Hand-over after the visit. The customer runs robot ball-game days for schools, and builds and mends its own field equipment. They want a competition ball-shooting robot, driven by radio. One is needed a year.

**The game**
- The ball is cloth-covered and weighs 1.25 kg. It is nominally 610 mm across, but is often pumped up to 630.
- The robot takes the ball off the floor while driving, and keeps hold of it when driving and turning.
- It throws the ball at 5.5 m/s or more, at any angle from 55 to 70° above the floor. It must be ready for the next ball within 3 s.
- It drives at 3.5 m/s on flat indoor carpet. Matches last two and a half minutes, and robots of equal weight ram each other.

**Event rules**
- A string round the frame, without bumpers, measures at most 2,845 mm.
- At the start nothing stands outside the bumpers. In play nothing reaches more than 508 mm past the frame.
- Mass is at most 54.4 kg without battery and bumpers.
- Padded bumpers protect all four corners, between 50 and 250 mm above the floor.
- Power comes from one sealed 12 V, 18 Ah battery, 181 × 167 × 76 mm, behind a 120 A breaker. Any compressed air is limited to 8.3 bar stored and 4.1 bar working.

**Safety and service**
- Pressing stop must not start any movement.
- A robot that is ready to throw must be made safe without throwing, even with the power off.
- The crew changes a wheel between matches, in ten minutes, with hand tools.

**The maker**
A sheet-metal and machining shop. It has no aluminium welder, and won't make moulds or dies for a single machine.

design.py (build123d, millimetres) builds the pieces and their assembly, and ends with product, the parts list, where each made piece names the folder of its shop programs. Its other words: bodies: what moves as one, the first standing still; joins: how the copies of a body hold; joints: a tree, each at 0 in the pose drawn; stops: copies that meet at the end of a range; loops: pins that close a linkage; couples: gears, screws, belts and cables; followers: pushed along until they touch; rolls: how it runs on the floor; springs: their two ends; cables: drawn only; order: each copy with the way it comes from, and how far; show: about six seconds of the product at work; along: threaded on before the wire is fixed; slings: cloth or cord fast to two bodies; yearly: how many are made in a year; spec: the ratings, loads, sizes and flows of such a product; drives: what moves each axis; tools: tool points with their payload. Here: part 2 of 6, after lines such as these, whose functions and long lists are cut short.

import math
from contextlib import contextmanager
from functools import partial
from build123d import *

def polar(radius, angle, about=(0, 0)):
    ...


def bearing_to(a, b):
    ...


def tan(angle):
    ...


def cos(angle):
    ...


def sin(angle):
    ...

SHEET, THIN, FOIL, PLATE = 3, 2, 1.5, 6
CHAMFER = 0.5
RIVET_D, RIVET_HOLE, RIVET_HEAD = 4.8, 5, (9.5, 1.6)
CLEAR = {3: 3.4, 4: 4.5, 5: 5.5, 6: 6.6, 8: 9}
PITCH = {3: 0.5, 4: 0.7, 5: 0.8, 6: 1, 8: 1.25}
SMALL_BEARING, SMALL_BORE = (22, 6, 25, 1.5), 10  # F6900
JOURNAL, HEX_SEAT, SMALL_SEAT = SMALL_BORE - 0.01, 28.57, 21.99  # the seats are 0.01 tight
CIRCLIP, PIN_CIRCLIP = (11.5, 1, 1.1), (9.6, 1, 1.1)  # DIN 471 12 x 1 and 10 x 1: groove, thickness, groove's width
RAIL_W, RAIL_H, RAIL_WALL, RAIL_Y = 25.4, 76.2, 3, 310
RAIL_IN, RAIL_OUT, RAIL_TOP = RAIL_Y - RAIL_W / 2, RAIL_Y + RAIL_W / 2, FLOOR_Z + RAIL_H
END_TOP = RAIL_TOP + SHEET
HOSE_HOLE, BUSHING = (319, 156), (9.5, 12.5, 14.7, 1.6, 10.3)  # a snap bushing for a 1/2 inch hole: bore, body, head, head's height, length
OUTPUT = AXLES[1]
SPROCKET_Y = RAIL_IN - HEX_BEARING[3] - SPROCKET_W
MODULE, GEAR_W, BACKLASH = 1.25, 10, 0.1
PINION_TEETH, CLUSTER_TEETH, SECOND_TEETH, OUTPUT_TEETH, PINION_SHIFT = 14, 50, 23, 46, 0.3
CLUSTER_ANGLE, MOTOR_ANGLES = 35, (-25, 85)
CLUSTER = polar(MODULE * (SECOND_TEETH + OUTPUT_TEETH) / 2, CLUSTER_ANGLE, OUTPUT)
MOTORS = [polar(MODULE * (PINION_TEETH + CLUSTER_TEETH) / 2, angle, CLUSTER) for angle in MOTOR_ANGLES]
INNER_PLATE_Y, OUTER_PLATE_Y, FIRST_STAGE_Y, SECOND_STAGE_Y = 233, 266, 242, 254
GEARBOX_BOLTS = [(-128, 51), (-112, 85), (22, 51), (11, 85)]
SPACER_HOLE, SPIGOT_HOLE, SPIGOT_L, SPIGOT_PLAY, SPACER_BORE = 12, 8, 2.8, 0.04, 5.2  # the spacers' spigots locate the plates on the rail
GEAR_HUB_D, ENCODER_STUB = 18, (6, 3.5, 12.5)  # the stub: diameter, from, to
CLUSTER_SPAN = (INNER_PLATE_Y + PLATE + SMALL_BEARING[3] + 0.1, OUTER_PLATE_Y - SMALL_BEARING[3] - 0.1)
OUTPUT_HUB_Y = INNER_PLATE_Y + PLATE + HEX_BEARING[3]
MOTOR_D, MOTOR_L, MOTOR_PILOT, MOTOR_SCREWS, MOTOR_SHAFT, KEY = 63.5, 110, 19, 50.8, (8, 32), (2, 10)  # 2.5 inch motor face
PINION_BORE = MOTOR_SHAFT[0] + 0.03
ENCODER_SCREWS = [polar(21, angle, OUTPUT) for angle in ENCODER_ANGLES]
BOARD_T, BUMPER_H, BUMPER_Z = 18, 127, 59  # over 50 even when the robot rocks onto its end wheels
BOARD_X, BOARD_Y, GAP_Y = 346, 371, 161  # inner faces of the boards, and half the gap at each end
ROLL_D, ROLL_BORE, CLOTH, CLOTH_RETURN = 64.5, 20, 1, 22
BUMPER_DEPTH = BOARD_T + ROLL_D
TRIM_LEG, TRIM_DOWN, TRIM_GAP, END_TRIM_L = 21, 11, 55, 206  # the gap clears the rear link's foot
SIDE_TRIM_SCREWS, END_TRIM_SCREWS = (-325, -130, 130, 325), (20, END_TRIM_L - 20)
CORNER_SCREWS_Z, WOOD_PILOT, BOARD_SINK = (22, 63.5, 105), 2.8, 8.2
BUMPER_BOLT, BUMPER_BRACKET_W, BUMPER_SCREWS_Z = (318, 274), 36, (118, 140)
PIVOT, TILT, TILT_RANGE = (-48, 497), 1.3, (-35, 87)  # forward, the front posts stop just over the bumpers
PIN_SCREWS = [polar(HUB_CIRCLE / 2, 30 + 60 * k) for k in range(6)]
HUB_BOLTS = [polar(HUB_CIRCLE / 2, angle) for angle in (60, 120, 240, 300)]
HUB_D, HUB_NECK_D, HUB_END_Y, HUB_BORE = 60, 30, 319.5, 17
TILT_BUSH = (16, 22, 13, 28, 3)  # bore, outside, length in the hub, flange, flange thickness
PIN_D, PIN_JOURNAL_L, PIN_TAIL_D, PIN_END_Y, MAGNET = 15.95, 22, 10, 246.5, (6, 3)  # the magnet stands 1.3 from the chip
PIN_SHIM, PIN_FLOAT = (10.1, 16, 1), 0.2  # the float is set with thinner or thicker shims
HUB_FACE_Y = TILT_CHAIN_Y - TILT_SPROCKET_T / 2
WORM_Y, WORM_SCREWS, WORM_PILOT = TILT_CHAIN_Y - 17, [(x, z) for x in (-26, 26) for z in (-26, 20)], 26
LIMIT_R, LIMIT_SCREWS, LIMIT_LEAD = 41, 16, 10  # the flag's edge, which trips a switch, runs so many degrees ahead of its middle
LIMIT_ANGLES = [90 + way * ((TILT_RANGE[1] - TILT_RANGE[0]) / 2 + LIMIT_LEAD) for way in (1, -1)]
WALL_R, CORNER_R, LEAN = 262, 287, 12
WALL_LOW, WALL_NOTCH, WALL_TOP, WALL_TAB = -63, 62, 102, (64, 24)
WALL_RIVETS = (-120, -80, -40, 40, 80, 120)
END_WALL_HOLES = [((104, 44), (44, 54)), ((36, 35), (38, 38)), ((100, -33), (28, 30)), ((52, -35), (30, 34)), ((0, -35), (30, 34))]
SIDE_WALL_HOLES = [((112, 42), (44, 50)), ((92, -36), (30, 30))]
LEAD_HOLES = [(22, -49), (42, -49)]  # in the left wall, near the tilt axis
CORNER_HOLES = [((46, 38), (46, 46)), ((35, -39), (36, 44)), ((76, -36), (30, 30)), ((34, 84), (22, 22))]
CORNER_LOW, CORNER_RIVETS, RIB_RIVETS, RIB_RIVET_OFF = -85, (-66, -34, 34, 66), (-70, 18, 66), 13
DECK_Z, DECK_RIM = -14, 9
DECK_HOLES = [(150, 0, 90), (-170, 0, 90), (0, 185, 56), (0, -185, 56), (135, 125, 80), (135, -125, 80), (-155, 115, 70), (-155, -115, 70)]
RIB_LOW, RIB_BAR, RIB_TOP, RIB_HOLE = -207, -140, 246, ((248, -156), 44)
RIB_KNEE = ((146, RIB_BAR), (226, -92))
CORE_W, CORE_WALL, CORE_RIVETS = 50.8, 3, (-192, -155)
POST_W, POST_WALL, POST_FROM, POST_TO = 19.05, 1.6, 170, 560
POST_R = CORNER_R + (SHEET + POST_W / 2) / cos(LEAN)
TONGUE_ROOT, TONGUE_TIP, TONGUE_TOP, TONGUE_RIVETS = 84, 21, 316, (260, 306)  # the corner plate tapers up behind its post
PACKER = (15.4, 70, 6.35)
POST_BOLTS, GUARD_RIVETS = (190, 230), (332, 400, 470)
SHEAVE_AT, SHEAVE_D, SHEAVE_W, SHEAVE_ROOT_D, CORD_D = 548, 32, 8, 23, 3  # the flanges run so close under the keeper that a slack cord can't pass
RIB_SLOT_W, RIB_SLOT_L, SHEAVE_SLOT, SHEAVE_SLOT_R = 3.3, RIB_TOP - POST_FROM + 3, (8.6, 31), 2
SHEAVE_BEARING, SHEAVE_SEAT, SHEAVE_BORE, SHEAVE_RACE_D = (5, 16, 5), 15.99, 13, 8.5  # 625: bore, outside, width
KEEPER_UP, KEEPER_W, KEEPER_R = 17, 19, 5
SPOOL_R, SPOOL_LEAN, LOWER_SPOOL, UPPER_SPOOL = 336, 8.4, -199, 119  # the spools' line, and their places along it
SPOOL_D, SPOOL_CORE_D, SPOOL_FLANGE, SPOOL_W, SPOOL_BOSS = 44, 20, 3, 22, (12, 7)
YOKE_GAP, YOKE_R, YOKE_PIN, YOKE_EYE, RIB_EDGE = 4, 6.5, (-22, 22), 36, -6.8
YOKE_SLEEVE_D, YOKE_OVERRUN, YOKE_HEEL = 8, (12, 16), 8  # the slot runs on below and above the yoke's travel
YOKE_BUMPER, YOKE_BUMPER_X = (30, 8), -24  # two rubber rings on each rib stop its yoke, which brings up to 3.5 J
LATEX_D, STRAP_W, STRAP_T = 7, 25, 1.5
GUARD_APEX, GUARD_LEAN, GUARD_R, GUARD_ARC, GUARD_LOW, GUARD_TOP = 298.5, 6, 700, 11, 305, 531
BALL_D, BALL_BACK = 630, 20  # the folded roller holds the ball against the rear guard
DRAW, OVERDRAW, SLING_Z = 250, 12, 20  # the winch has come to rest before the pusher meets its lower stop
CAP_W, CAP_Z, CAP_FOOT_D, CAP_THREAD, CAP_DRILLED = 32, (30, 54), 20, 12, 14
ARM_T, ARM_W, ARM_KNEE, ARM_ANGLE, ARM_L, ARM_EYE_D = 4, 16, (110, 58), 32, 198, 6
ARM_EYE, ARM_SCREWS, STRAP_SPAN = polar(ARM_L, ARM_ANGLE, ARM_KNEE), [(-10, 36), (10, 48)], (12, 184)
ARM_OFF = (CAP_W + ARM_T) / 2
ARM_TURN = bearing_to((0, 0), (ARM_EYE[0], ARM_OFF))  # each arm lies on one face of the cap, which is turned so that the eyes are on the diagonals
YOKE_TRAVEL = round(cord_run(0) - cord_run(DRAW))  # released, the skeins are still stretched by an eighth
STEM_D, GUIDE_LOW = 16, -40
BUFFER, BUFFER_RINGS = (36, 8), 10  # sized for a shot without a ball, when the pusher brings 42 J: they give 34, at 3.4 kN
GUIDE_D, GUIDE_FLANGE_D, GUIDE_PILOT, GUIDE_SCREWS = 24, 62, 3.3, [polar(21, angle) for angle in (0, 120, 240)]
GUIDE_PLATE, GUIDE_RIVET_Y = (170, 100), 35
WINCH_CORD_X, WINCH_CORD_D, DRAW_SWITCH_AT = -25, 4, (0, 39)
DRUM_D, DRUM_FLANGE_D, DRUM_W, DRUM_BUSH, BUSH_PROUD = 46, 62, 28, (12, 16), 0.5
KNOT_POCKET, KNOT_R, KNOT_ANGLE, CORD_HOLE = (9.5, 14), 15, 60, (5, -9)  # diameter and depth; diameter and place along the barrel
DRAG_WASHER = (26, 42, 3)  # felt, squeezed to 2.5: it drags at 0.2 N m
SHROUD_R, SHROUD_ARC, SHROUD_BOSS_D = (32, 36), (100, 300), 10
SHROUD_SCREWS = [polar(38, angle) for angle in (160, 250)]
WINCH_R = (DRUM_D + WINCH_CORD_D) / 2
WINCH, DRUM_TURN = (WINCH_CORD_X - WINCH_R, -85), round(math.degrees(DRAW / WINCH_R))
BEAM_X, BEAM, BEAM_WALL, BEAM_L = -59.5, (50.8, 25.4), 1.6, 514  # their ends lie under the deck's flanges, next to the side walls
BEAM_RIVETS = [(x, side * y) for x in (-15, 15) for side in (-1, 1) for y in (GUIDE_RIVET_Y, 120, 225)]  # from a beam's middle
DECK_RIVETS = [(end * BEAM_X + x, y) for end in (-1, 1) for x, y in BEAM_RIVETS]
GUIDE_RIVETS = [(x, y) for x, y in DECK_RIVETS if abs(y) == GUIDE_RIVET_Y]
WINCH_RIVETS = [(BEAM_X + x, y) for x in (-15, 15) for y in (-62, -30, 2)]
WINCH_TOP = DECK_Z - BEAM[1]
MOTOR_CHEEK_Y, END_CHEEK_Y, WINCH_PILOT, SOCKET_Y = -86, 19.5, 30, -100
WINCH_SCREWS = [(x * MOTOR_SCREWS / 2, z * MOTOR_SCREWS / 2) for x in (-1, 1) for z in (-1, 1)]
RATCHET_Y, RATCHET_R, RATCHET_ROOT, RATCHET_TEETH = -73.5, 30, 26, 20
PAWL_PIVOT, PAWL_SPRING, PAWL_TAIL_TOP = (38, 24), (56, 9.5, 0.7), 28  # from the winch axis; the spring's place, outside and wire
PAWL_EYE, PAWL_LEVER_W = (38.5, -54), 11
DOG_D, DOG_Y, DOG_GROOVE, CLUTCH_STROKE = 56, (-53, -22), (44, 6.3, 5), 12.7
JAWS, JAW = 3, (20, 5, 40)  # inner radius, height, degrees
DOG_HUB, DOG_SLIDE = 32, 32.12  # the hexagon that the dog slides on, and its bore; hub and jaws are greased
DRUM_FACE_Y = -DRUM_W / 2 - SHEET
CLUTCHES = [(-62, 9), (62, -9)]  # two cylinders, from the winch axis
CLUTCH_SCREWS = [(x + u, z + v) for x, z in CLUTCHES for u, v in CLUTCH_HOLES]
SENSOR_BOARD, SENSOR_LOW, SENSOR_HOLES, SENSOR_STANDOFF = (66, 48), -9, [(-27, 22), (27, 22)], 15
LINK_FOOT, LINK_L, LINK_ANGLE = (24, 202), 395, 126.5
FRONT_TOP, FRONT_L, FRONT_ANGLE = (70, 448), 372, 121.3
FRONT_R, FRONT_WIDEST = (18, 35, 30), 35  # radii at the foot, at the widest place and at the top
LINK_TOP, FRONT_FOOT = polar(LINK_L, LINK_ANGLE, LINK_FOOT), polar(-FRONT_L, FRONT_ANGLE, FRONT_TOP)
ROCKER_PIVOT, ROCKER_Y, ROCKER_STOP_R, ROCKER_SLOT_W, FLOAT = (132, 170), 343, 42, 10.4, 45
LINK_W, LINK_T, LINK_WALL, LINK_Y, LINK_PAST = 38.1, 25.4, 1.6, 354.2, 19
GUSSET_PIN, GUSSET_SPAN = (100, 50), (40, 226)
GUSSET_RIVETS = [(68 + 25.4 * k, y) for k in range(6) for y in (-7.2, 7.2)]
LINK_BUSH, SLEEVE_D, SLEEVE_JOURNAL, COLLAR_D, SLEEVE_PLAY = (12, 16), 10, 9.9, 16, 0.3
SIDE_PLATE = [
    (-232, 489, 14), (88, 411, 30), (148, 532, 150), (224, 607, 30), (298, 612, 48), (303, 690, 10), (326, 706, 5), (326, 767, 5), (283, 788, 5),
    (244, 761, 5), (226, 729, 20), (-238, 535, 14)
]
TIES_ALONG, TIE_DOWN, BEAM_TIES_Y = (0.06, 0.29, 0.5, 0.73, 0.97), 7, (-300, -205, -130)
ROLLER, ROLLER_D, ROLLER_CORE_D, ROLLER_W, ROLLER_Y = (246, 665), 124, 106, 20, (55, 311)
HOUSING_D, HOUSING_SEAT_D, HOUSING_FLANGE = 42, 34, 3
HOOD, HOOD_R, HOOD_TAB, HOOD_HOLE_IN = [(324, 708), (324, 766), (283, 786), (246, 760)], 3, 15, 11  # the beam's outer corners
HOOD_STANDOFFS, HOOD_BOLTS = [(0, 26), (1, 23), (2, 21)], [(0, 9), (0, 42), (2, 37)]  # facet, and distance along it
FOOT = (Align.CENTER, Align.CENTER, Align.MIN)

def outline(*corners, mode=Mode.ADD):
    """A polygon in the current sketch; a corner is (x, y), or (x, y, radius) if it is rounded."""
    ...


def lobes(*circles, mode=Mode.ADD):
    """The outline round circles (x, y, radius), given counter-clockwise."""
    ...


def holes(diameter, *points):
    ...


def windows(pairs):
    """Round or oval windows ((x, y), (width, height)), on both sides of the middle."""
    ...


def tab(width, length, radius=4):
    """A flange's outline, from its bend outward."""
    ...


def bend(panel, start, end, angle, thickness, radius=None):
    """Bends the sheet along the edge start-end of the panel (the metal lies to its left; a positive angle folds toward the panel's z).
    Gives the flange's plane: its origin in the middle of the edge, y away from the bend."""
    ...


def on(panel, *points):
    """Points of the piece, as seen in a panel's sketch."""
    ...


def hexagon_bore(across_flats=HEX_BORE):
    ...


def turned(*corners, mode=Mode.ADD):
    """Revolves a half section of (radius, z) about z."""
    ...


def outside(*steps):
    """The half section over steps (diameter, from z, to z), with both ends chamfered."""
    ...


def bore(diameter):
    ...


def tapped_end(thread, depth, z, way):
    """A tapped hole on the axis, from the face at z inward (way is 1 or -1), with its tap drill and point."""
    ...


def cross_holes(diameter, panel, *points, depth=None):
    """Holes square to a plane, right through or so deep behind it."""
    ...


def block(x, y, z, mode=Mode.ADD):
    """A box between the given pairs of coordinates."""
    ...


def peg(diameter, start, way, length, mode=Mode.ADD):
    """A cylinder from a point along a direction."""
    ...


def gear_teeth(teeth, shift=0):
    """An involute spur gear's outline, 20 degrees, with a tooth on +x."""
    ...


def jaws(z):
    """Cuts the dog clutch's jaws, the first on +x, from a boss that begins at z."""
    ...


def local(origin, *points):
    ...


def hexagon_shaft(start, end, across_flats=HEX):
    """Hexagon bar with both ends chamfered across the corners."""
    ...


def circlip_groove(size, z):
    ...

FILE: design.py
def motor_screws(k):
    return [polar(MOTOR_SCREWS / 2, MOTOR_ANGLES[k] + turn, MOTORS[k]) for turn in (-90, 90)]


def make_gearbox_plate():
    """Both plates of both gearboxes; drawn about the output axle."""
    rear_low, rear_high, front_low, front_high = local(OUTPUT, *GEARBOX_BOLTS)
    lower, upper = local(OUTPUT, *MOTORS)
    with BuildPart() as plate:
        with BuildSketch():
            lobes((*rear_low, 9), (0, 0, 28), (*lower, 35), (*front_low, 9), (*front_high, 9), (*upper, 32), (*rear_high, 9))
            holes(HEX_SEAT, (0, 0))
            holes(SMALL_SEAT, *local(OUTPUT, CLUSTER))
            holes(MOTOR_PILOT + 0.1, lower, upper)
            holes(SPIGOT_HOLE, rear_low, rear_high, front_low, front_high)
            holes(CLEAR[5], *local(OUTPUT, *motor_screws(0), *motor_screws(1)))
            holes(3, *local(OUTPUT, *ENCODER_SCREWS))  # tapped M3
        extrude(amount=PLATE)
    return plate.part


def spacer(length, hole, diameter):
    with BuildPart() as tube:
        turned(*outside((diameter, 0, length)))
        bore(hole)
    return tube.part


def locating_spacer(length):
    """A spigot on each end enters a bored hole."""
    spigot = SPIGOT_HOLE - SPIGOT_PLAY
    with BuildPart() as tube:
        turned(*outside((spigot, -SPIGOT_L, 0), (SPACER_HOLE - SPIGOT_PLAY, 0, length), (spigot, length, length + SPIGOT_L)))
        bore(SPACER_BORE)
    return tube.part


def make_rail_spacer():
    """Passes through the rail's inner wall and bears on the outer one, so that the bolt can't crush the tube."""
    return locating_spacer(RAIL_OUT - RAIL_WALL - OUTER_PLATE_Y - PLATE)


def make_tilt_spacer():
    """The same for the tilt motor's bracket."""
    return locating_spacer(RAIL_OUT - RAIL_WALL - WORM_Y - PLATE)


def make_plate_spacer():
    return locating_spacer(OUTER_PLATE_Y - INNER_PLATE_Y - PLATE)


def make_cluster_shaft():
    length, stub = CLUSTER_SPAN[1] - CLUSTER_SPAN[0], SMALL_BEARING[1]
    with BuildPart() as shaft:
        hexagon_shaft(0, length)
        turned(*outside((JOURNAL, -stub, length + stub)))
    return shaft.part


def spur_gear(teeth, shift, hub_from, hub_to):
    with BuildPart() as gear:
        with BuildSketch():
            gear_teeth(teeth, shift)
        extrude(amount=GEAR_W)
        turned(*outside((GEAR_HUB_D, hub_from, hub_to)))
        hexagon_bore()
    return gear.part


def make_motor_pinion():
    with BuildPart() as pinion:
        with BuildSketch():
            gear_teeth(PINION_TEETH, PINION_SHIFT)
            holes(PINION_BORE, (0, 0))
            with Locations((MOTOR_SHAFT[0] / 2, 0)):
                Rectangle(KEY[0] + 0.2, KEY[0], mode=Mode.SUBTRACT)
        extrude(amount=GEAR_W)
    return pinion.part


def make_cluster_gear():
    return spur_gear(CLUSTER_TEETH, -PINION_SHIFT, CLUSTER_SPAN[0] - FIRST_STAGE_Y, SECOND_STAGE_Y - FIRST_STAGE_Y - 1)


def make_second_pinion():
    return spur_gear(SECOND_TEETH, 0, -1, CLUSTER_SPAN[1] - SECOND_STAGE_Y)


def make_output_gear():
    return spur_gear(OUTPUT_TEETH, 0, OUTPUT_HUB_Y - SECOND_STAGE_Y, SPROCKET_Y - SECOND_STAGE_Y)


# ---------------------------------------------------------------- bumpers: x along the board, y up, z outward

END_BOARD_L = BOARD_Y - GAP_Y
SIDE_BOARD_X = BOARD_X + BOARD_T


def make_side_board():
    with BuildPart() as board:
        with Locations((0, BUMPER_H / 2)):
            Box(2 * SIDE_BOARD_X, BUMPER_H, BOARD_T, align=FOOT)
        with Locations(*[(end * (BOARD_X + BOARD_T / 2), y, BOARD_T) for end in (-1, 1) for y in CORNER_SCREWS_Z]):
            CounterSinkHole(CLEAR[4] / 2, BOARD_SINK / 2, counter_sink_angle=90)
        cross_holes(WOOD_PILOT, Plane.XY, *[(x, BUMPER_H - TRIM_DOWN) for x in SIDE_TRIM_SCREWS])
    return board.part


END_BOARD_HOLES = [(x, BUMPER_H - TRIM_DOWN) for x in END_TRIM_SCREWS] + [(BUMPER_BOLT[1] - GAP_Y, z - BUMPER_Z) for z in BUMPER_SCREWS_Z]


def make_end_board_right():
    with BuildPart() as board:
        Box(END_BOARD_L, BUMPER_H, BOARD_T, align=Align.MIN)
        cross_holes(WOOD_PILOT, Plane.XY, *END_BOARD_HOLES)
        cross_holes(WOOD_PILOT, Plane.YZ.offset(END_BOARD_L), *[(y, BOARD_T / 2) for y in CORNER_SCREWS_Z], depth=24)
    return board.part


def make_end_board_left():
    return mirror(make_end_board_right(), Plane.XY)


def mitre(x, way, gap=0.2):
    """The plane at 45 degrees through the boards' inner corner at x."""
    return Plane((x - way * gap, 0, 0), z_dir=(-way, 0, 1))


def foam_roll(start, end):
    for diameter, mode in ((ROLL_D, Mode.ADD), (ROLL_BORE, Mode.SUBTRACT)):
        peg(diameter, (start, 0, BOARD_T + ROLL_D / 2), (1, 0, 0), end - start, mode)


def make_side_roll():
    with BuildPart() as roll:
        foam_roll(-BOARD_X - 100, BOARD_X + 100)
        for end in (-1, 1):
            split(bisect_by=mitre(end * BOARD_X, end))
    return roll.part


def make_end_roll():
    with BuildPart() as roll:
        foam_roll(-CLOTH, END_BOARD_L + 100)
        split(bisect_by=mitre(END_BOARD_L, 1))
    return roll.part


def cloth_wrap(start, end, *corners):
    """Cloth round a board and its two rolls, turned over onto the board's back and mitred at the corners; y = 0 is the middle of its height."""
    half, edge, radius = BUMPER_H / 2 + CLOTH, BUMPER_H / 2 - CLOTH_RETURN, ROLL_D / 2
    with BuildLine(mode=Mode.PRIVATE) as path:
        FilletPolyline(
            *[(start, y, z) for y, z in ((edge, 0), (half, 0), (half, BUMPER_DEPTH), (-half, BUMPER_DEPTH), (-half, 0), (-edge, 0))],
            radius=[CLOTH, radius, radius, CLOTH]
        )
    for line in path.edges():
        panel = Face.extrude(line, (end - start, 0, 0))
        for x, way in corners:
            panel = panel.split(mitre(x, way, CLOTH + 0.1))
        outward = panel.normal_at().dot(panel.center() - Vector(panel.center().X, 0, BUMPER_DEPTH / 2))
        add(Solid.thicken(panel, math.copysign(CLOTH, outward)))


def make_side_cover():
    with BuildPart() as cover:
        cloth_wrap(-BOARD_X - 100, BOARD_X + 100, (-BOARD_X, -1), (BOARD_X, 1))
        cross_holes(CLEAR[4], Plane.XY, *[(x, BUMPER_H / 2 - TRIM_DOWN) for x in SIDE_TRIM_SCREWS], depth=CLOTH)
    return cover.part


def make_end_cover():
    """Mitred at the corner; at the gap a flap covers the rolls' ends, and leaves the board's end bare."""
    half, radius = BUMPER_H / 2 + CLOTH, ROLL_D / 2
    with BuildPart() as cover:
        cloth_wrap(0, END_BOARD_L + 100, (END_BOARD_L, 1))
        cross_holes(CLEAR[4], Plane.XY, *[(x, up * (BUMPER_H / 2 - TRIM_DOWN)) for x in END_TRIM_SCREWS for up in (-1, 1)], depth=CLOTH)
        flat = half - radius - 1
        flap = bend(Plane.XY.offset(BUMPER_DEPTH), (0, flat), (0, -flat), -90, CLOTH)
        with BuildSketch(flap):
            outline(
                (-flat, 0), (flat, 0), (flat, 0.5), (half + CLOTH, 0.5, radius), (half + CLOTH, ROLL_D), (-half - CLOTH, ROLL_D),
                (-half - CLOTH, 0.5, radius), (-flat, 0.5)
            )
        extrude(amount=CLOTH)
    return cover.part


def trim(half, *legs):
    """An angle that caps a board and clamps the cloth on its back; y runs outward from the board's back. A leg is (from, to, its screws)."""
    edge = FOIL - CLOTH
    with BuildPart() as angle:
        with BuildSketch():
            outline((-half, edge), (half, edge), (half, BOARD_T, 2), (-half, BOARD_T, 2))
        extrude(amount=FOIL)
        for start, end, screws in legs:
            leg = bend(Plane.XY, (start, edge), (end, edge), -90, FOIL)
            with BuildSketch(leg):
                tab(end - start, TRIM_LEG - FOIL, 2)
                holes(CLEAR[4], *on(leg, *[(x, 0, -2 * CLOTH - TRIM_DOWN) for x in screws]))
            extrude(amount=FOIL)
    return angle.part


def make_side_trim():
    return trim(SIDE_BOARD_X, (6 - BOARD_X, -TRIM_GAP, SIDE_TRIM_SCREWS[:2]), (TRIM_GAP, BOARD_X - 6, SIDE_TRIM_SCREWS[2:]))


def make_end_trim():
    half = END_TRIM_L / 2
    return trim(half, (-half, half, [x - half for x in END_TRIM_SCREWS]))


def make_bumper_bracket():
    """The foot lies on the end member about its bolt; the leg is screwed to the end board."""
    edge, half = BOARD_X - BUMPER_BOLT[0] - 2 * SHEET, BUMPER_BRACKET_W / 2
    with BuildPart() as bracket:
        with BuildSketch():
            outline((-14, -half, 5), (edge, -half), (edge, half), (-14, half, 5))
            holes(CLEAR[6], (0, 0))
        extrude(amount=SHEET)
        leg = bend(Plane.XY, (edge, -half), (edge, half), 90, SHEET)
        with BuildSketch(leg):
            tab(2 * half, max(BUMPER_SCREWS_Z) + 4 - END_TOP)
            holes(CLEAR[4], *on(leg, *[(0, 0, z - END_TOP) for z in BUMPER_SCREWS_Z]))
        extrude(amount=SHEET)
    return bracket.part


# ---------------------------------------------------------------- cradle

CORNER_IN = CORNER_R - SHEET / cos(LEAN)
CORNER_PANEL = Plane((CORNER_IN, 0, 0), x_dir=(0, 1, 0), z_dir=(cos(LEAN), 0, -sin(LEAN)))  # inner face of a corner plate, on its diagonal
WALL_PANEL = Plane((WALL_R - SHEET, 0, 0), x_dir=(0, 1, 0), z_dir=(1, 0, 0))
WALL_FOLD = math.degrees(math.acos(cos(LEAN) * cos(45)))
POST_AXIS = Pos(POST_R, 0, 0) * Rot(0, LEAN, 0)
SPOOL_LINE = Pos(SPOOL_R, 0, 0) * Rot(0, SPOOL_LEAN, 0)


def seam(z):
    """Half the width at which a wall's outer face meets the corner plate's inner face."""
    return (CORNER_IN + z * tan(LEAN)) / cos(45) - WALL_R


def corner_half(v):
    return (WALL_R - seam(v * cos(LEAN))) * cos(45)


def wall_edge(z):
    return seam(z) - 2 * SHEET * tan(WALL_FOLD / 2) * math.hypot(1, tan(LEAN) / cos(45))


WALL_TAB_RIVET = (corner_half(84) - 15, 84)  # on the corner plate


def wall(pattern, rivets, hub):
    with BuildPart() as plate:
        with BuildSketch():
            outline(
                (-wall_edge(WALL_LOW), WALL_LOW, 6), (wall_edge(WALL_LOW), WALL_LOW, 6), (wall_edge(WALL_TOP), WALL_TOP),
                (wall_edge(WALL_TOP) - 14, WALL_TOP + 2, 20), (0, WALL_NOTCH - 4, 90), (14 - wall_edge(WALL_TOP), WALL_TOP + 2, 20),
                (-wall_edge(WALL_TOP), WALL_TOP)
            )
            windows(pattern)
            holes(RIVET_HOLE, *[(x, 0) for x in rivets])
            if hub:
                holes(PIN_TAIL_D + 4, (0, 0))
                holes(CLEAR[5], *HUB_BOLTS)
                holes(CLEAR[3], *SENSOR_HOLES)
                holes(BUSHING[1] + 0.2, *[(-x, z) for x, z in LEAD_HOLES])
        extrude(amount=SHEET)
        for side in (-1, 1):
            edge = [(side * wall_edge(z), z) for z in (WALL_TAB[0], WALL_TOP)][::side]
            ear = bend(Plane.XY, *edge, -WALL_FOLD, SHEET)
            rivet = (Rot(0, 0, side * 45) * CORNER_PANEL.location * Pos(-side * WALL_TAB_RIVET[0], WALL_TAB_RIVET[1])).position
            with BuildSketch(ear):
                tab(math.dist(*edge), WALL_TAB[1] - SHEET)
                holes(RIVET_HOLE, *on(ear, WALL_PANEL.to_local_coords(rivet)))
            extrude(amount=SHEET)
    return plate.part


def make_end_wall():
    return wall(END_WALL_HOLES, (0, *WALL_RIVETS), False)


def make_side_wall():
    return wall(SIDE_WALL_HOLES, WALL_RIVETS, True)


def make_corner_plate():
    """Its tongue stiffens the post sideways, as the rib does along the diagonal."""
    low, top, post_zero = WALL_LOW / cos(LEAN), WALL_TOP / cos(LEAN) + 2, (POST_R - CORNER_IN) * sin(LEAN)
    edge = [(corner_half(low), low, 4), (corner_half(top), top, 4), (TONGUE_ROOT / 2, top, 12), (TONGUE_TIP / 2, post_zero + TONGUE_TOP, 8)]
    with BuildPart() as plate:
        with BuildSketch():
            outline((0, CORNER_LOW - 4, 60), *edge, *[(-x, y, radius) for x, y, radius in reversed(edge)])
            windows(CORNER_HOLES)
            holes(RIVET_HOLE, *[(x, 0) for x in CORNER_RIVETS], *[(RIB_RIVET_OFF, v) for v in RIB_RIVETS])
            holes(RIVET_HOLE, *[(side * WALL_TAB_RIVET[0], WALL_TAB_RIVET[1]) for side in (-1, 1)], *[(0, post_zero + z) for z in TONGUE_RIVETS])
        extrude(amount=SHEET)
    return plate.part


def guide_holes():
    """What passes through both the deck and the guide plate: guide, its screws, draw switch, and the winch cord with 4 to spare all round."""
    holes(GUIDE_D + 0.3, (0, 0))
    holes(CLEAR[4], *GUIDE_SCREWS)
    holes(8.3, DRAW_SWITCH_AT)
    holes(3 * WINCH_CORD_D, (WINCH_CORD_X, 0))


def make_deck():
    """An octagon with eight flanges turned up inside the walls and corner plates."""
    square = (WALL_R - SHEET - 2 * THIN, max(WALL_RIVETS) + 8)
    slanted = (CORNER_IN + DECK_Z * tan(LEAN) - 2 * THIN * tan((90 - LEAN) / 2), max(CORNER_RIVETS) + 8)
    edges = [[polar(way * half, 45 * k + 90, polar(reach, 45 * k)) for way in (-1, 1)] for k, (reach, half) in enumerate([square, slanted] * 4)]
    with BuildPart() as deck:
        with BuildSketch(Plane.XY.offset(DECK_Z)):
            outline(*[point for edge in edges for point in edge])
            for x, y, diameter in DECK_HOLES:
                holes(diameter, (x, y))
            holes(RIVET_HOLE, *DECK_RIVETS)
            guide_holes()
        extrude(amount=THIN)
        for k, edge in enumerate(edges):
            flange = bend(Plane.XY.offset(DECK_Z), *edge, 90 - LEAN * (k % 2), THIN)
            panel, rivets = (CORNER_PANEL, CORNER_RIVETS) if k % 2 else (WALL_PANEL, WALL_RIVETS + (0,) * (k % 4 == 0))
            with BuildSketch(flange):
                tab(math.dist(*edge), DECK_RIM - DECK_Z - 2 * THIN)
                holes(RIVET_HOLE, *on(flange, *[(Rot(0, 0, 45 * k) * panel.location * Pos(x, 0)).position for x in rivets]))
                if k % 4 == 2:
                    holes(PIN_TAIL_D + 2, *on(flange, (0, 0, 0)))
            extrude(amount=THIN)
    return deck.part


def on_rib(axis, x, z):
    """A point given along the post or the spools' line, as (r, z) on the rib."""
    point = (axis * Pos(x, 0, z)).position
    return point.X, point.Z


RIB_PANEL = Plane((0, SHEET / 2, 0), x_dir=(1, 0, 0), z_dir=(0, -1, 0))
YOKE_BUMPER_AT = UPPER_SPOOL - YOKE_TRAVEL - YOKE_HEEL - YOKE_BUMPER[0] / 2
YOKE_SLOT = YOKE_TRAVEL + sum(YOKE_OVERRUN)


def make_rib():
    """One arm of the cradle's cross, drawn in r and z. The slot guides the travelling yoke"""
    flange_line = CORNER_PANEL.location * Pos(0, 0, 3 * SHEET)
    low, high = [(p.X, p.Z) for p in ((flange_line * Pos(0, v)).position for v in (CORNER_LOW + 4, WALL_TOP + 2))]
    core = CORE_W / 2 + 2 * SHEET
    with BuildPart() as rib:
        with BuildSketch():
            outline(
                (core, RIB_LOW), (on_rib(SPOOL_LINE, RIB_EDGE, RIB_LOW - 2)[0], RIB_LOW, 6), (*on_rib(SPOOL_LINE, RIB_EDGE, RIB_TOP - 7), 3),
                (*on_rib(POST_AXIS, -POST_W / 2 - 1, RIB_TOP), 3), high, low, (low[0] - 3, low[1] - 10), (RIB_KNEE[1][0], RIB_KNEE[1][1] - 4, 60),
                (*RIB_KNEE[0], 100), (core, RIB_BAR)
            )
            holes(RIB_HOLE[1], RIB_HOLE[0])
            holes(CLEAR[4], *[on_rib(POST_AXIS, 0, z) for z in POST_BOLTS])
            holes(CLEAR[5], on_rib(SPOOL_LINE, YOKE_PIN[0], LOWER_SPOOL + YOKE_PIN[1]))
            holes(CLEAR[4], on_rib(SPOOL_LINE, YOKE_BUMPER_X, YOKE_BUMPER_AT))
            with Locations(on_rib(SPOOL_LINE, YOKE_PIN[0], UPPER_SPOOL + YOKE_PIN[1] + YOKE_OVERRUN[1] - YOKE_SLOT / 2)):
                SlotCenterToCenter(YOKE_SLOT, YOKE_SLEEVE_D + 0.5, rotation=90 - SPOOL_LEAN, mode=Mode.SUBTRACT)
        extrude(amount=SHEET)
        flange = bend(Plane.XY, high, low, -90, SHEET)
        with BuildSketch(flange):
            tab(math.dist(low, high), 17)
            holes(RIVET_HOLE, *on(flange, *[RIB_PANEL.to_local_coords(CORNER_PANEL.from_local_coords((RIB_RIVET_OFF, v))) for v in RIB_RIVETS]))
        extrude(amount=SHEET)
        foot = bend(Plane.XY, (core, RIB_BAR), (core, RIB_LOW), -90, SHEET)
        with BuildSketch(foot):
            tab(RIB_BAR - RIB_LOW, 17)
            holes(RIVET_HOLE, *on(foot, *[RIB_PANEL.to_local_coords(Vector(0, RIB_RIVET_OFF, z)) for z in CORE_RIVETS]))
        extrude(amount=SHEET)
    return rib.part


def make_core_tube():
    with BuildPart() as tube:
        with BuildSketch():
            Rectangle(CORE_W, CORE_W)
            Rectangle(CORE_W - 2 * CORE_WALL, CORE_W - 2 * CORE_WALL, mode=Mode.SUBTRACT)
        extrude(amount=RIB_BAR - RIB_LOW)
        for turn in range(0, 360, 90):
            cross_holes(
                RIVET_HOLE, Plane(Rot(0, 0, turn) * Plane.YZ.offset(CORE_W / 2).location), *[(RIB_RIVET_OFF, z - RIB_LOW) for z in CORE_RIVETS],
                depth=CORE_WALL
            )
    return tube.part


def make_post():
    """Slotted over the rib at its foot and for the sheave at its tip; +x is outward."""
    length = POST_TO - POST_FROM
    with BuildPart() as post:
        with BuildSketch():
            Rectangle(POST_W, POST_W)
            Rectangle(POST_W - 2 * POST_WALL, POST_W - 2 * POST_WALL, mode=Mode.SUBTRACT)
        extrude(amount=length)
        with BuildSketch(Plane.YZ):
            SlotOverall(2 * RIB_SLOT_L, RIB_SLOT_W, rotation=90)
            with Locations((0, length)):
                RectangleRounded(SHEAVE_SLOT[0], 2 * SHEAVE_SLOT[1], SHEAVE_SLOT_R)
        extrude(amount=POST_W, both=True, mode=Mode.SUBTRACT)
        cross_holes(CLEAR[4], Plane.XZ, *[(0, z - POST_FROM) for z in POST_BOLTS])
        cross_holes(CLEAR[5], Plane.XZ, (0, SHEAVE_AT - POST_FROM))
        cross_holes(RIVET_HOLE, Plane.YZ.offset(POST_W / 2), *[(0, z - POST_FROM) for z in GUARD_RIVETS], depth=POST_WALL)
        cross_holes(RIVET_HOLE, Plane.YZ.offset(POST_WALL - POST_W / 2), *[(0, z - POST_FROM) for z in TONGUE_RIVETS], depth=POST_WALL)
    return post.part


def make_post_packer():
    """Fills the post on each side of the rib, where its bolts clamp it."""
    with BuildPart() as packer:
        with BuildSketch():
            RectangleRounded(*PACKER[:2], 2)
            holes(CLEAR[4], *[(0, z - sum(POST_BOLTS) / 2) for z in POST_BOLTS])
        extrude(amount=PACKER[2])
    return packer.part


def make_post_shim():
    """Between the corner plate's tongue and the post; y runs along the post."""
    low, high = TONGUE_RIVETS
    with BuildPart() as shim:
        with BuildSketch():
            with Locations((0, (low + high) / 2)):
                RectangleRounded(POST_W, high - low + 16, 3)
            holes(RIVET_HOLE, (0, low), (0, high))
        extrude(amount=SHEET)
    return shim.part


SHEAVE_SLEEVE_L, LINK_SPACER_L = (POST_W - 2 * POST_WALL - SHEAVE_BEARING[2] - 0.05) / 2, LINK_T - 2 * LINK_WALL - 0.1


def make_sheave_sleeve():
    """The bolt clamps the bearing's inner ring between two, inside the post."""
    return spacer(SHEAVE_SLEEVE_L, SPACER_BORE, SHEAVE_RACE_D - 0.5)


def make_sheave():
    with BuildPart() as sheave:
        turned(*outside((SHEAVE_D, 0, 2), (SHEAVE_ROOT_D, 2, SHEAVE_W - 2), (SHEAVE_D, SHEAVE_W - 2, SHEAVE_W)))
        bore(SHEAVE_BORE)
        peg(SHEAVE_SEAT, (0, 0, (SHEAVE_W - SHEAVE_BEARING[2]) / 2), (0, 0, 1), SHEAVE_W, Mode.SUBTRACT)
    return sheave.part

def make_cord_keeper():
    """A cap over the post's tip that keeps the cord on its sheave."""
    half = POST_W / 2 - KEEPER_R
    with BuildPart() as keeper:
        with BuildSketch():
            Rectangle(KEEPER_W, 2 * half)
        extrude(amount=FOIL)
        for side in (-1, 1):
            leg = bend(Plane.XY, (side * KEEPER_W / 2, side * half), (-side * KEEPER_W / 2, side * half), -90, FOIL, KEEPER_R)
            with BuildSketch(leg):
                tab(KEEPER_W, KEEPER_UP - KEEPER_R + KEEPER_W / 2)
                holes(CLEAR[5], *on(leg, (0, 0, -KEEPER_UP)))
            extrude(amount=FOIL)
    return keeper.part


def post_face(side):
    """The outer face of a post, in the cradle's axes: x across it, y up along it."""
    return Plane(Rot(0, 0, side * 45) * POST_AXIS * Plane.YZ.offset(POST_W / 2).location)


GUARD_FRAME = Pos(GUARD_APEX, 0, 0) * Rot(0, GUARD_LEAN, 0) * Plane.YZ.location  # x across, y up the guard, z outward
GUARD_BEND_R = 10


def guard_bow(low, top):
    """The curved middle of a guard."""
    with BuildSketch(
        Plane(origin=(0, low, -GUARD_R), x_dir=(-sin(GUARD_ARC), 0, cos(GUARD_ARC)), z_dir=(-cos(GUARD_ARC), 0, -sin(GUARD_ARC)))
    ) as section:
        outline((GUARD_R, 0), (GUARD_R + FOIL, 0), (GUARD_R + FOIL, top - low), (GUARD_R, top - low))
    revolve(section.sketch, Axis((0, 0, -GUARD_R), (0, 1, 0)), 2 * GUARD_ARC)


def guard_flat(side):
    """The plane in which a guard runs on from its bow."""
    return Plane(Pos(0, 0, -GUARD_R) * Rot(0, side * GUARD_ARC, 0) * Pos(0, 0, GUARD_R))


def make_guard():
    """A bowed clear sheet behind the ball; its wings lie on the outer faces of the rear posts."""
    with BuildPart() as guard:
        guard_bow(GUARD_LOW, GUARD_TOP)
        for side in (-1, 1):
            flat = guard_flat(side)
            face = Plane(GUARD_FRAME.inverse() * post_face(side).location)
            fold = flat.z_dir.get_angle(face.z_dir)
            across, up = face.z_dir.dot(flat.x_dir), face.z_dir.dot(flat.y_dir)
            reach = (face.origin - flat.origin).dot(face.z_dir) - GUARD_BEND_R * tan(fold / 2) * math.hypot(across, up)
            edge = [((reach - up * y) / across, y) for y in (GUARD_LOW, GUARD_TOP)]
            with BuildSketch(flat):
                outline(*[(0, GUARD_LOW), *edge, (0, GUARD_TOP)][::side])
            extrude(amount=FOIL, dir=flat.z_dir)
            wing = bend(flat, *edge[::side], -fold, FOIL, GUARD_BEND_R)
            half = math.dist(*edge) / 2
            top, low = on(wing, face.from_local_coords((side * 14, SHEAVE_AT - 26)), face.from_local_coords((side * 14, GUARD_RIVETS[0] - 12)))
            shoulder = on(wing, face.from_local_coords((-side * 12, SHEAVE_AT - 24)))[0]
            with BuildSketch(wing):
                outline(*[(-side * half, 0), (side * half, 0), (*low, 5), (*top, 5), shoulder][::side])
                holes(RIVET_HOLE, *on(wing, *[face.from_local_coords((0, y)) for y in GUARD_RIVETS]))
            extrude(amount=FOIL, dir=wing.z_dir)
    return guard.part


def make_yoke_cheek():
    """Its heel reaches in over the rib, and lands on a bumper."""
    with BuildPart() as cheek:
        with BuildSketch():
            lobes((0, 0, YOKE_HEEL), (-1, YOKE_PIN[1] - 4, 5), (*YOKE_PIN, YOKE_R), (YOKE_BUMPER_X - 1, 4 - YOKE_HEEL, 4))
            holes(6.2, (0, 0))
            holes(5.2, YOKE_PIN)
        extrude(amount=SHEET)
    return cheek.part


def make_yoke_bumper():
    with BuildPart() as bumper:
        Cylinder(YOKE_BUMPER[0] / 2, YOKE_BUMPER[1], align=FOOT)
        bore(CLEAR[4])
    return bumper.part


def make_yoke_shoe():
    """Lies between the cheeks, rides on the rib's edge and takes the cord."""
    with BuildPart() as shoe:
        with BuildSketch():
            lobes((0, 0, YOKE_R), (0, YOKE_EYE, YOKE_R))
            holes(6.2, (0, 0))
            holes(CLEAR[4], (0, YOKE_EYE))
        extrude(amount=YOKE_GAP)
    return shoe.part


def make_yoke_sleeve():
    """Holds a travelling yoke's cheeks apart, and runs in the rib's slot."""
    return spacer(YOKE_GAP, CLEAR[5], YOKE_SLEEVE_D)


SPOOL_THREAD = 18


def make_spool():
    boss, end = SPOOL_BOSS[1], SPOOL_BOSS[1] + SPOOL_W
    with BuildPart() as spool:
        turned(
            *outside(
                (SPOOL_BOSS[0], 0, boss), (SPOOL_D, boss, boss + SPOOL_FLANGE), (SPOOL_CORE_D, boss + SPOOL_FLANGE, end - SPOOL_FLANGE),
                (SPOOL_D, end - SPOOL_FLANGE, end)
            )
        )
        bore(6 - PITCH[6])
        Cylinder(3, SPOOL_THREAD, align=FOOT, mode=Mode.SUBTRACT)  # tapped M6
    return spool.part


def make_tilt_hub():
    face, end = HUB_FACE_Y - WALL_R, HUB_END_Y - WALL_R
    with BuildPart() as hub:
        turned(*outside((HUB_D, 0, face), (HUB_NECK_D, face, end)))
        bore(HUB_BORE)
        peg(TILT_BUSH[1], (0, 0, end), (0, 0, -1), TILT_BUSH[2], Mode.SUBTRACT)
        cross_holes(CLEAR[5], Plane.XY, *HUB_BOLTS)
    return hub.part


PIN_L = RAIL_OUT + SHEET - PIN_END_Y
PIN_GROOVE = RAIL_OUT + 2 * SHEET + THIN + PIN_FLOAT + PIN_SHIM[2] - WALL_R


def make_pivot_pin():
    """Bolted to the outside of the upright. Its tail carries a circlip by which both uprights share side loads,
    and the angle sensor's magnet, whose field the austenitic steel leaves alone."""
    with BuildPart() as pin:
        turned(*outside((HUB_D, -SHEET, 0), (PIN_D, 0, PIN_JOURNAL_L), (PIN_TAIL_D, PIN_JOURNAL_L, PIN_L)))
        circlip_groove(PIN_CIRCLIP, PIN_GROOVE)
        peg(MAGNET[0] + 0.1, (0, 0, PIN_L), (0, 0, -1), MAGNET[1], Mode.SUBTRACT)
        cross_holes(CLEAR[5], Plane.XY, *PIN_SCREWS)
    return pin.part


def make_limit_flag():
    flag = LIMIT_ANGLES[0] - LIMIT_LEAD + TILT_RANGE[0]
    with BuildPart() as plate:
        with BuildSketch():
            lobes((0, 0, HUB_D / 2), (*polar(LIMIT_R, flag), 6))
            holes(HUB_NECK_D + 0.3, (0, 0))
            holes(CLEAR[5], *HUB_BOLTS)
        extrude(amount=SHEET)
    return plate.part


def make_sensor_board():
    with BuildPart() as board:
        with BuildSketch():
            with Locations((0, SENSOR_LOW + SENSOR_BOARD[1] / 2)):
                Rectangle(*SENSOR_BOARD)
            holes(3.2, *SENSOR_HOLES)
        extrude(amount=1.6)
    return board.part


# ---------------------------------------------------------------- sling and winch

def make_winch_beam():
    """One on each side of the pusher; the rear one carries the winch."""
    with BuildPart() as beam:
        with BuildSketch(Plane.XZ):
            Rectangle(*BEAM)
            Rectangle(BEAM[0] - 2 * BEAM_WALL, BEAM[1] - 2 * BEAM_WALL, mode=Mode.SUBTRACT)
        extrude(amount=BEAM_L / 2, both=True)
        cross_holes(RIVET_HOLE, Plane.XY.offset(BEAM[1] / 2), *BEAM_RIVETS, depth=BEAM_WALL)
        cross_holes(RIVET_HOLE, Plane.XY.offset(BEAM_WALL - BEAM[1] / 2), *local((BEAM_X, 0), *WINCH_RIVETS), depth=BEAM_WALL)
    return beam.part


def make_guide_plate():
    """Bridges the two beams, and leads the buffer's blow into them."""
    with BuildPart() as plate:
        with BuildSketch():
            RectangleRounded(*GUIDE_PLATE, 8)
            holes(RIVET_HOLE, *GUIDE_RIVETS)
            guide_holes()
        extrude(amount=PLATE)
    return plate.part


PAWL_PLANE_Y = RATCHET_Y + PLATE / 2


def make_winch_bracket():
    """A U under the beam, drawn about the winch axis: motor, cylinders and pawl on one cheek, end bearing and shroud on the other."""
    base, near, far = Plane.XY.offset(WINCH_TOP - SHEET - WINCH[1]), MOTOR_CHEEK_Y + 2 * SHEET, END_CHEEK_Y - SHEET
    rear, front, cord, shroud = CLUTCHES[0][0] - 28, CLUTCHES[1][0] + 28, WINCH_R - 8, -SHROUD_R[1] - 7
    with BuildPart() as bracket:
        with BuildSketch(base):
            outline((rear, near), (front, near), (front, near + 22, 5), (cord, -28, 10), (cord, far), (shroud, far), (shroud, -10), (rear, near + 22, 5))
            holes(RIVET_HOLE, *local((WINCH[0], 0), *WINCH_RIVETS))
            holes(CLEAR[4], (PAWL_SPRING[0], PAWL_PLANE_Y))
        extrude(amount=SHEET)
        cheek = bend(base, (rear, near), (front, near), -90, SHEET)
        seen = lambda *points: on(cheek, *[(x, 0, z) for x, z in points])
        top = base.origin.Z - SHEET
        with BuildSketch(cheek):
            outline(*[(*seen(p[:2])[0], *p[2:]) for p in ((front, top), (rear, top), (rear, -19, 6), (-32, -37, 8), (front, -37, 6))])
            holes(WINCH_PILOT + 0.2, *seen((0, 0)))
            holes(15, *seen(*CLUTCHES))
            holes(CLEAR[5], *seen(*WINCH_SCREWS, *CLUTCH_SCREWS))
            holes(CLEAR[4], *seen(PAWL_PIVOT))
        extrude(amount=SHEET, dir=cheek.z_dir)
        cheek = bend(base, (cord, far), (shroud, far), -90, SHEET)
        drag = DRAG_WASHER[1] / 2 + 1
        with BuildSketch(cheek):
            corners = (shroud, top), (cord, top), (drag, 10, 20), (drag, -14, 20), (-13, shroud - 7, 8), (shroud, 0, 20)
            outline(*[(*seen(p[:2])[0], *p[2:]) for p in corners])
            holes(SMALL_SEAT, *seen((0, 0)))
            holes(CLEAR[4], *seen(*SHROUD_SCREWS))
        extrude(amount=SHEET, dir=cheek.z_dir)
    return bracket.part


SHOULDER_Y, HEXAGON_END_Y = END_CHEEK_Y - SMALL_BEARING[3] - 0.1, DRUM_FACE_Y - BUSH_PROUD - 0.05


def make_winch_shaft():
    """Hexagon for the gearbox, ratchet and dog hub; round where the drum spins free. z is the cradle's y."""
    with BuildPart() as shaft:
        hexagon_shaft(SOCKET_Y, HEXAGON_END_Y - 0.2)
        turned(*outside((DRUM_BUSH[0] - 0.04, DRUM_FACE_Y - 5, SHOULDER_Y), (SMALL_BORE + 0.01, SHOULDER_Y, SHOULDER_Y + SMALL_BEARING[1] + 1)))
    return shaft.part


def make_ratchet_spacer():
    """With the dog hub it fills the shaft from gearbox to drum, and keeps the ratchet under its pawl."""
    return spacer(RATCHET_Y - MOTOR_CHEEK_Y - SHEET, 15, 20)


def make_dog_hub():
    with BuildPart() as hub:
        hexagon_shaft(RATCHET_Y + PLATE, HEXAGON_END_Y, DOG_HUB)
        hexagon_bore()
    return hub.part


def make_drum():
    """The cord goes in through the barrel, and its knot lies in a pocket. Released, only a third of a turn is left on the drum."""
    half = DRUM_W / 2
    with BuildPart() as drum:
        turned(
            *outside(
                (DOG_D, DRUM_FACE_Y - JAW[1], DRUM_FACE_Y), (DRUM_FLANGE_D, DRUM_FACE_Y, -half), (DRUM_D, -half, half),
                (DRUM_FLANGE_D, half, -DRUM_FACE_Y)
            )
        )
        jaws(DRUM_FACE_Y - JAW[1])
        bore(DRUM_BUSH[1])
        peg(KNOT_POCKET[0], (*polar(KNOT_R, KNOT_ANGLE), DRUM_FACE_Y), (0, 0, 1), KNOT_POCKET[1], Mode.SUBTRACT)
        peg(CORD_HOLE[0], (*polar(KNOT_R, KNOT_ANGLE), CORD_HOLE[1]), (*polar(1, KNOT_ANGLE), 0), DRUM_D / 2, Mode.SUBTRACT)
    return drum.part


def make_drag_washer():
    """Stops the freed drum from running on after the shot."""
    inner, outer, thickness = DRAG_WASHER
    with BuildPart() as felt:
        Cylinder(outer / 2, thickness, align=FOOT)
        bore(inner)
    return felt.part


def make_drum_shroud():
    """Stands 1 off the drum's flanges, so that slack cord stays between them; drawn about the winch axis, from the end cheek."""
    (inner, outer), (start, end) = SHROUD_R, SHROUD_ARC
    with BuildPart() as shroud:
        with BuildSketch():
            SlotArc(Edge.make_three_point_arc(*[polar((inner + outer) / 2, angle) for angle in (start + 4, (start + end) / 2, end - 4)]), outer - inner)
            with Locations(*SHROUD_SCREWS):
                Circle(SHROUD_BOSS_D / 2)
        extrude(amount=END_CHEEK_Y - DRUM_FACE_Y)
        cross_holes(3.4, Plane.XY.offset(13), *SHROUD_SCREWS, depth=13)
    return shroud.part


def make_dog():
    low, high = DOG_Y[0], DOG_Y[1] - 0.3
    root, width, land = DOG_GROOVE
    with BuildPart() as dog:
        turned(*outside((DOG_D, low, low + land), (root, low + land, low + land + width), (DOG_D, low + land + width, high + JAW[1])))
        jaws(high)
        hexagon_bore(DOG_SLIDE)
    return dog.part


def make_shift_fork():
    """A bridge between the two cylinders' rods, so that the dog is pulled straight; its throat opens toward -y."""
    reach, throat = math.hypot(*CLUTCHES[0]), DOG_GROOVE[0] / 2 + 0.2
    half = [(throat, throat + 15, 20), (reach + 10, 10, 8), (reach + 10, -10, 8), (throat, -17, 2), (throat, throat, throat)]
    with BuildPart() as fork:
        with BuildSketch():
            outline(*[(-x, y, radius) for x, y, radius in half], *reversed(half))
            holes(CLEAR[6], (-reach, 0), (reach, 0))
        extrude(amount=PLATE)
    return fork.part


def make_ratchet():
    step = 360 / RATCHET_TEETH
    with BuildPart() as ratchet:
        with BuildSketch():
            outline(
                *[
                    corner for k in range(RATCHET_TEETH)
                    for corner in (polar(RATCHET_R, k * step - 1.5), polar(RATCHET_R, k * step), (*polar(RATCHET_ROOT, k * step), 1.6))
                ]
            )
        extrude(amount=PLATE)
        hexagon_bore()
    return ratchet.part


PAWL_BORE = 7


def make_pawl():
    """Drawn about the winch axis, with its nose in a tooth. A pull of 80 N on the lanyard at its lever lifts it, and the sling is let down
    against the winch motor."""
    (x, z), spring, top = PAWL_PIVOT, PAWL_SPRING[0], PAWL_TAIL_TOP
    inner, outer, low = PAWL_EYE[0] - PAWL_LEVER_W / 2, PAWL_EYE[0] + PAWL_LEVER_W / 2, PAWL_EYE[1] - PAWL_LEVER_W / 2
    with BuildPart() as pawl:
        with BuildSketch():
            outline(
                (RATCHET_ROOT - 0.25, 0.02, 1.7), (inner, 0.02, 1), (inner, low, 5), (outer, low, 5), (outer, z - 4, 4), (spring + 6, z - 2, 2),
                (spring + 6, top), (spring + 2, top, 0), (spring + 2, top + 3), (spring - 2, top + 3), (spring - 2, top, 0), (x + 8, top, 2),
                (x + 3, z + 7, 4), (x - 7, z + 7, 6), (x - 7.5, 10, 10)
            )
            holes(PAWL_BORE, PAWL_PIVOT)
            holes(CLEAR[4], PAWL_EYE)
        extrude(amount=PLATE)
    return pawl.part


def sleeve(collar, journal, diameter=SLEEVE_JOURNAL, thread=6, collar_d=COLLAR_D):
    """A bolt clamps it; a link turns on its journal, between collar and washer."""
    with BuildPart() as part:
        turned(*outside((collar_d, 0, collar), (diameter, collar, collar + journal + SLEEVE_PLAY)))
        bore(thread + 0.2)
    return part.part


def make_pawl_sleeve():
    return sleeve(RATCHET_Y - MOTOR_CHEEK_Y - SHEET - SLEEVE_PLAY / 2, PLATE, PAWL_BORE - 0.08, 4, 15)


PAWL_SPRING_L, PAWL_SPRING_FREE = WINCH_TOP - SHEET - WINCH[1] - PAWL_TAIL_TOP, 19


def make_pawl_spring():
    with BuildPart() as spring:
        Cylinder(PAWL_SPRING[1] / 2, PAWL_SPRING_L, align=FOOT)
        bore(PAWL_SPRING[1] - 2 * PAWL_SPRING[2])
    return spring.part


STEM_TOP = SLING_Z - PLATE
STEM_LOW = GUIDE_LOW - DRAW - BUFFER_RINGS * BUFFER[1]


def make_stem_guide():
    """Its thick flange lies under the deck, meets the buffer, and keeps the winch cord off the metal."""
    with BuildPart() as guide:
        turned(*outside((GUIDE_FLANGE_D, GUIDE_LOW, DECK_Z), (GUIDE_D, DECK_Z, STEM_TOP - OVERDRAW)))
        bore(STEM_D + 0.2)
        cross_holes(GUIDE_PILOT, Plane.XY, *GUIDE_SCREWS)
        cross_holes(CLEAR[5], Plane.XY, (WINCH_CORD_X, 0))
    return guide.part


STEM_THREAD = 18


def make_pusher_stem():
    with BuildPart() as stem:
        turned(*outside((STEM_D, STEM_LOW, STEM_TOP)))
        tapped_end(8, STEM_THREAD, STEM_LOW, 1)
        tapped_end(8, STEM_THREAD, STEM_TOP, -1)
    return stem.part


def make_stem_buffer():
    with BuildPart() as buffer:
        Cylinder(BUFFER[0] / 2, BUFFER[1], align=FOOT)
        bore(STEM_D - 0.5)
    return buffer.part


def make_buffer_disc():
    with BuildPart() as disc:
        with BuildSketch():
            Circle(BUFFER[0] / 2)
            holes(CLEAR[8], (0, 0))
        extrude(amount=PLATE)
    return disc.part


def make_draw_plate():
    with BuildPart() as plate:
        with BuildSketch():
            lobes((0, 0, 14), (*DRAW_SWITCH_AT, 10), (WINCH_CORD_X, 0, 9))
            holes(CLEAR[8], (0, 0))
            holes(CLEAR[5], (WINCH_CORD_X, 0))
        extrude(amount=PLATE)
    return plate.part


def make_pusher_cap():
    """The hub of the four arms. Its round foot leaves room for the winch cord's knot on the draw plate."""
    with BuildPart() as cap:
        block((-CAP_W / 2, CAP_W / 2), (-CAP_W / 2, CAP_W / 2), CAP_Z)
        turned(*outside((CAP_FOOT_D, SLING_Z, CAP_Z[0] + 1)))
        bore(CLEAR[8])
        for turn in range(0, 360, 90):
            face = Plane(Rot(0, 0, turn) * Plane.XZ.offset(-CAP_W / 2).location)
            cross_holes(5, face.offset(CAP_THREAD), *ARM_SCREWS, depth=CAP_THREAD)  # tapped M5
            cross_holes(5 - PITCH[5], face.offset(CAP_DRILLED), *ARM_SCREWS, depth=CAP_DRILLED)
    return cap.part


def make_sling_arm():
    """Stands on edge, and is drawn in r and z. A sling cord is tied through its eye."""
    (low, high), root, half = CAP_Z, CHAMFER - CAP_W / 2, ARM_W / 2
    below, above = [polar(half, ARM_ANGLE + turn, ARM_KNEE) for turn in (-90, 90)]
    tips = [(*polar(ARM_L + half, ARM_ANGLE, knee), half - 1) for knee in (below, above)]
    with BuildPart() as arm:
        with BuildSketch():
            outline((root, low, 2), (CAP_W, low, 60), (*below, 60), *tips, (*above, 40), (CAP_W, high, 60), (root, high, 2))
            holes(5.2, *ARM_SCREWS)
            holes(ARM_EYE_D, ARM_EYE)
        extrude(amount=ARM_T)
    return arm.part


def make_sling_strap():
    """Webbing folded over an arm's upper edge, where the ball lies; it carries none of the cord's pull."""
    start, end = STRAP_SPAN
    with BuildPart() as strap:
        with BuildSketch():
            outline((start, -ARM_W), (end, -ARM_W), (end, 0), (start, 0))
        extrude(amount=STRAP_T)
        with BuildSketch(bend(Plane.XY, (end, 0), (start, 0), -180, STRAP_T, ARM_T / 2)):
            tab(end - start, ARM_W, 0)
        extrude(amount=STRAP_T)
    return strap.part


def ball_height():
    """Of the ball's centre in the cradle, as it lies on the rear straps."""
    reach, heights = BALL_D / 2 + ARM_T / 2 + STRAP_T, []
    for diagonal in (135, 225):
        along, across = polar(-BALL_BACK, ARM_TURN - diagonal)
        above = ARM_W / 2 + math.sqrt(reach**2 - (across - ARM_OFF) ** 2)
        heights.append(ARM_KNEE[1] + (along - ARM_KNEE[0]) * tan(ARM_ANGLE) + above / cos(ARM_ANGLE))
    return max(heights)


# ---------------------------------------------------------------- intake

def make_rear_link():
    with BuildPart() as link:
        with BuildSketch(Plane.YZ.offset(-LINK_PAST)):
            Rectangle(LINK_W, LINK_T)
            Rectangle(LINK_W - 2 * LINK_WALL, LINK_T - 2 * LINK_WALL, mode=Mode.SUBTRACT)
        extrude(amount=LINK_L + 2 * LINK_PAST)
        cross_holes(LINK_BUSH[1], Plane.XY, (0, 0))
        cross_holes(CLEAR[6], Plane.XY, (LINK_L, 0))
        cross_holes(RIVET_HOLE, Plane.XY, *GUSSET_RIVETS)
    return link.part


def make_gusset():
    (low, high), half = GUSSET_SPAN, LINK_W / 2
    with BuildPart() as gusset:
        with BuildSketch():
            outline((low, -half, 2), (high, -half, 2), (high, half, 2), (GUSSET_PIN[0] - 6, GUSSET_PIN[1] + 20, 10), (low, half + 3, 2))
            holes(RIVET_HOLE, *GUSSET_RIVETS)
            holes(6.2, GUSSET_PIN)
        extrude(amount=THIN)
    return gusset.part


def make_front_link():
    with BuildPart() as link:
        with BuildSketch():
            lobes((0, 0, FRONT_R[0]), (FRONT_WIDEST, 0, FRONT_R[1]), (FRONT_L, 0, FRONT_R[2]), (FRONT_WIDEST, 0, FRONT_R[1]))
            holes(SLEEVE_D, (0, 0), (FRONT_L, 0))
        extrude(amount=PLATE)
    return link.part


def make_rocker():
    """Carries a front link's foot; drawn about its pivot. The head's weight holds the end of its slot on the stop pin."""
    foot, radius = local(ROCKER_PIVOT, FRONT_FOOT)[0], ROCKER_STOP_R
    play = math.degrees((ROCKER_SLOT_W - SLEEVE_JOURNAL) / 2 / radius)
    slot = [polar(radius, -90 - angle) for angle in (FLOAT - play, FLOAT / 2, play)]
    with BuildPart() as rocker:
        with BuildSketch():
            lobes((0, 0, 13), (*foot, 10))
            lobes((0, 0, 12), *[(*point, 12) for point in slot])
            SlotArc(Edge.make_three_point_arc(*slot), ROCKER_SLOT_W, mode=Mode.SUBTRACT)
            holes(SLEEVE_D, (0, 0))
            holes(6, foot)  # tapped M6
        extrude(amount=PLATE)
    return rocker.part


def on_hood(facet, along, inward=0):
    """A point on one of the beam's three faces, as the robot's x and z."""
    angle = bearing_to(HOOD[facet], HOOD[facet + 1])
    return polar(inward, angle + 90, polar(along, angle, HOOD[facet]))


STANDOFFS = [on_hood(*place, HOOD_HOLE_IN) for place in HOOD_STANDOFFS]
BEAM_END_BOLTS = [on_hood(*place, HOOD_HOLE_IN) for place in HOOD_BOLTS]
TOP_EDGE_ANGLE, TOP_EDGE_L = bearing_to(SIDE_PLATE[-1], SIDE_PLATE[-2]), math.dist(SIDE_PLATE[-1][:2], SIDE_PLATE[-2][:2])


def on_top_edge(fraction, above):
    return polar(above, TOP_EDGE_ANGLE + 90, polar(fraction * TOP_EDGE_L, TOP_EDGE_ANGLE, SIDE_PLATE[-1]))


def make_side_plate():
    """Drawn about the roller's axis."""
    with BuildPart() as plate:
        with BuildSketch():
            outline(*local(ROLLER, *SIDE_PLATE))
            holes(HOUSING_SEAT_D, (0, 0))
            holes(SLEEVE_D, *local(ROLLER, LINK_TOP))
            holes(CLEAR[6], *local(ROLLER, FRONT_TOP))
            holes(CLEAR[4], *local(ROLLER, *STANDOFFS, *BEAM_END_BOLTS))
            holes(RIVET_HOLE, *local(ROLLER, *[on_top_edge(f, -TIE_DOWN) for f in TIES_ALONG]))
        extrude(amount=PLATE)
    return plate.part


TIE_SPAN = 12
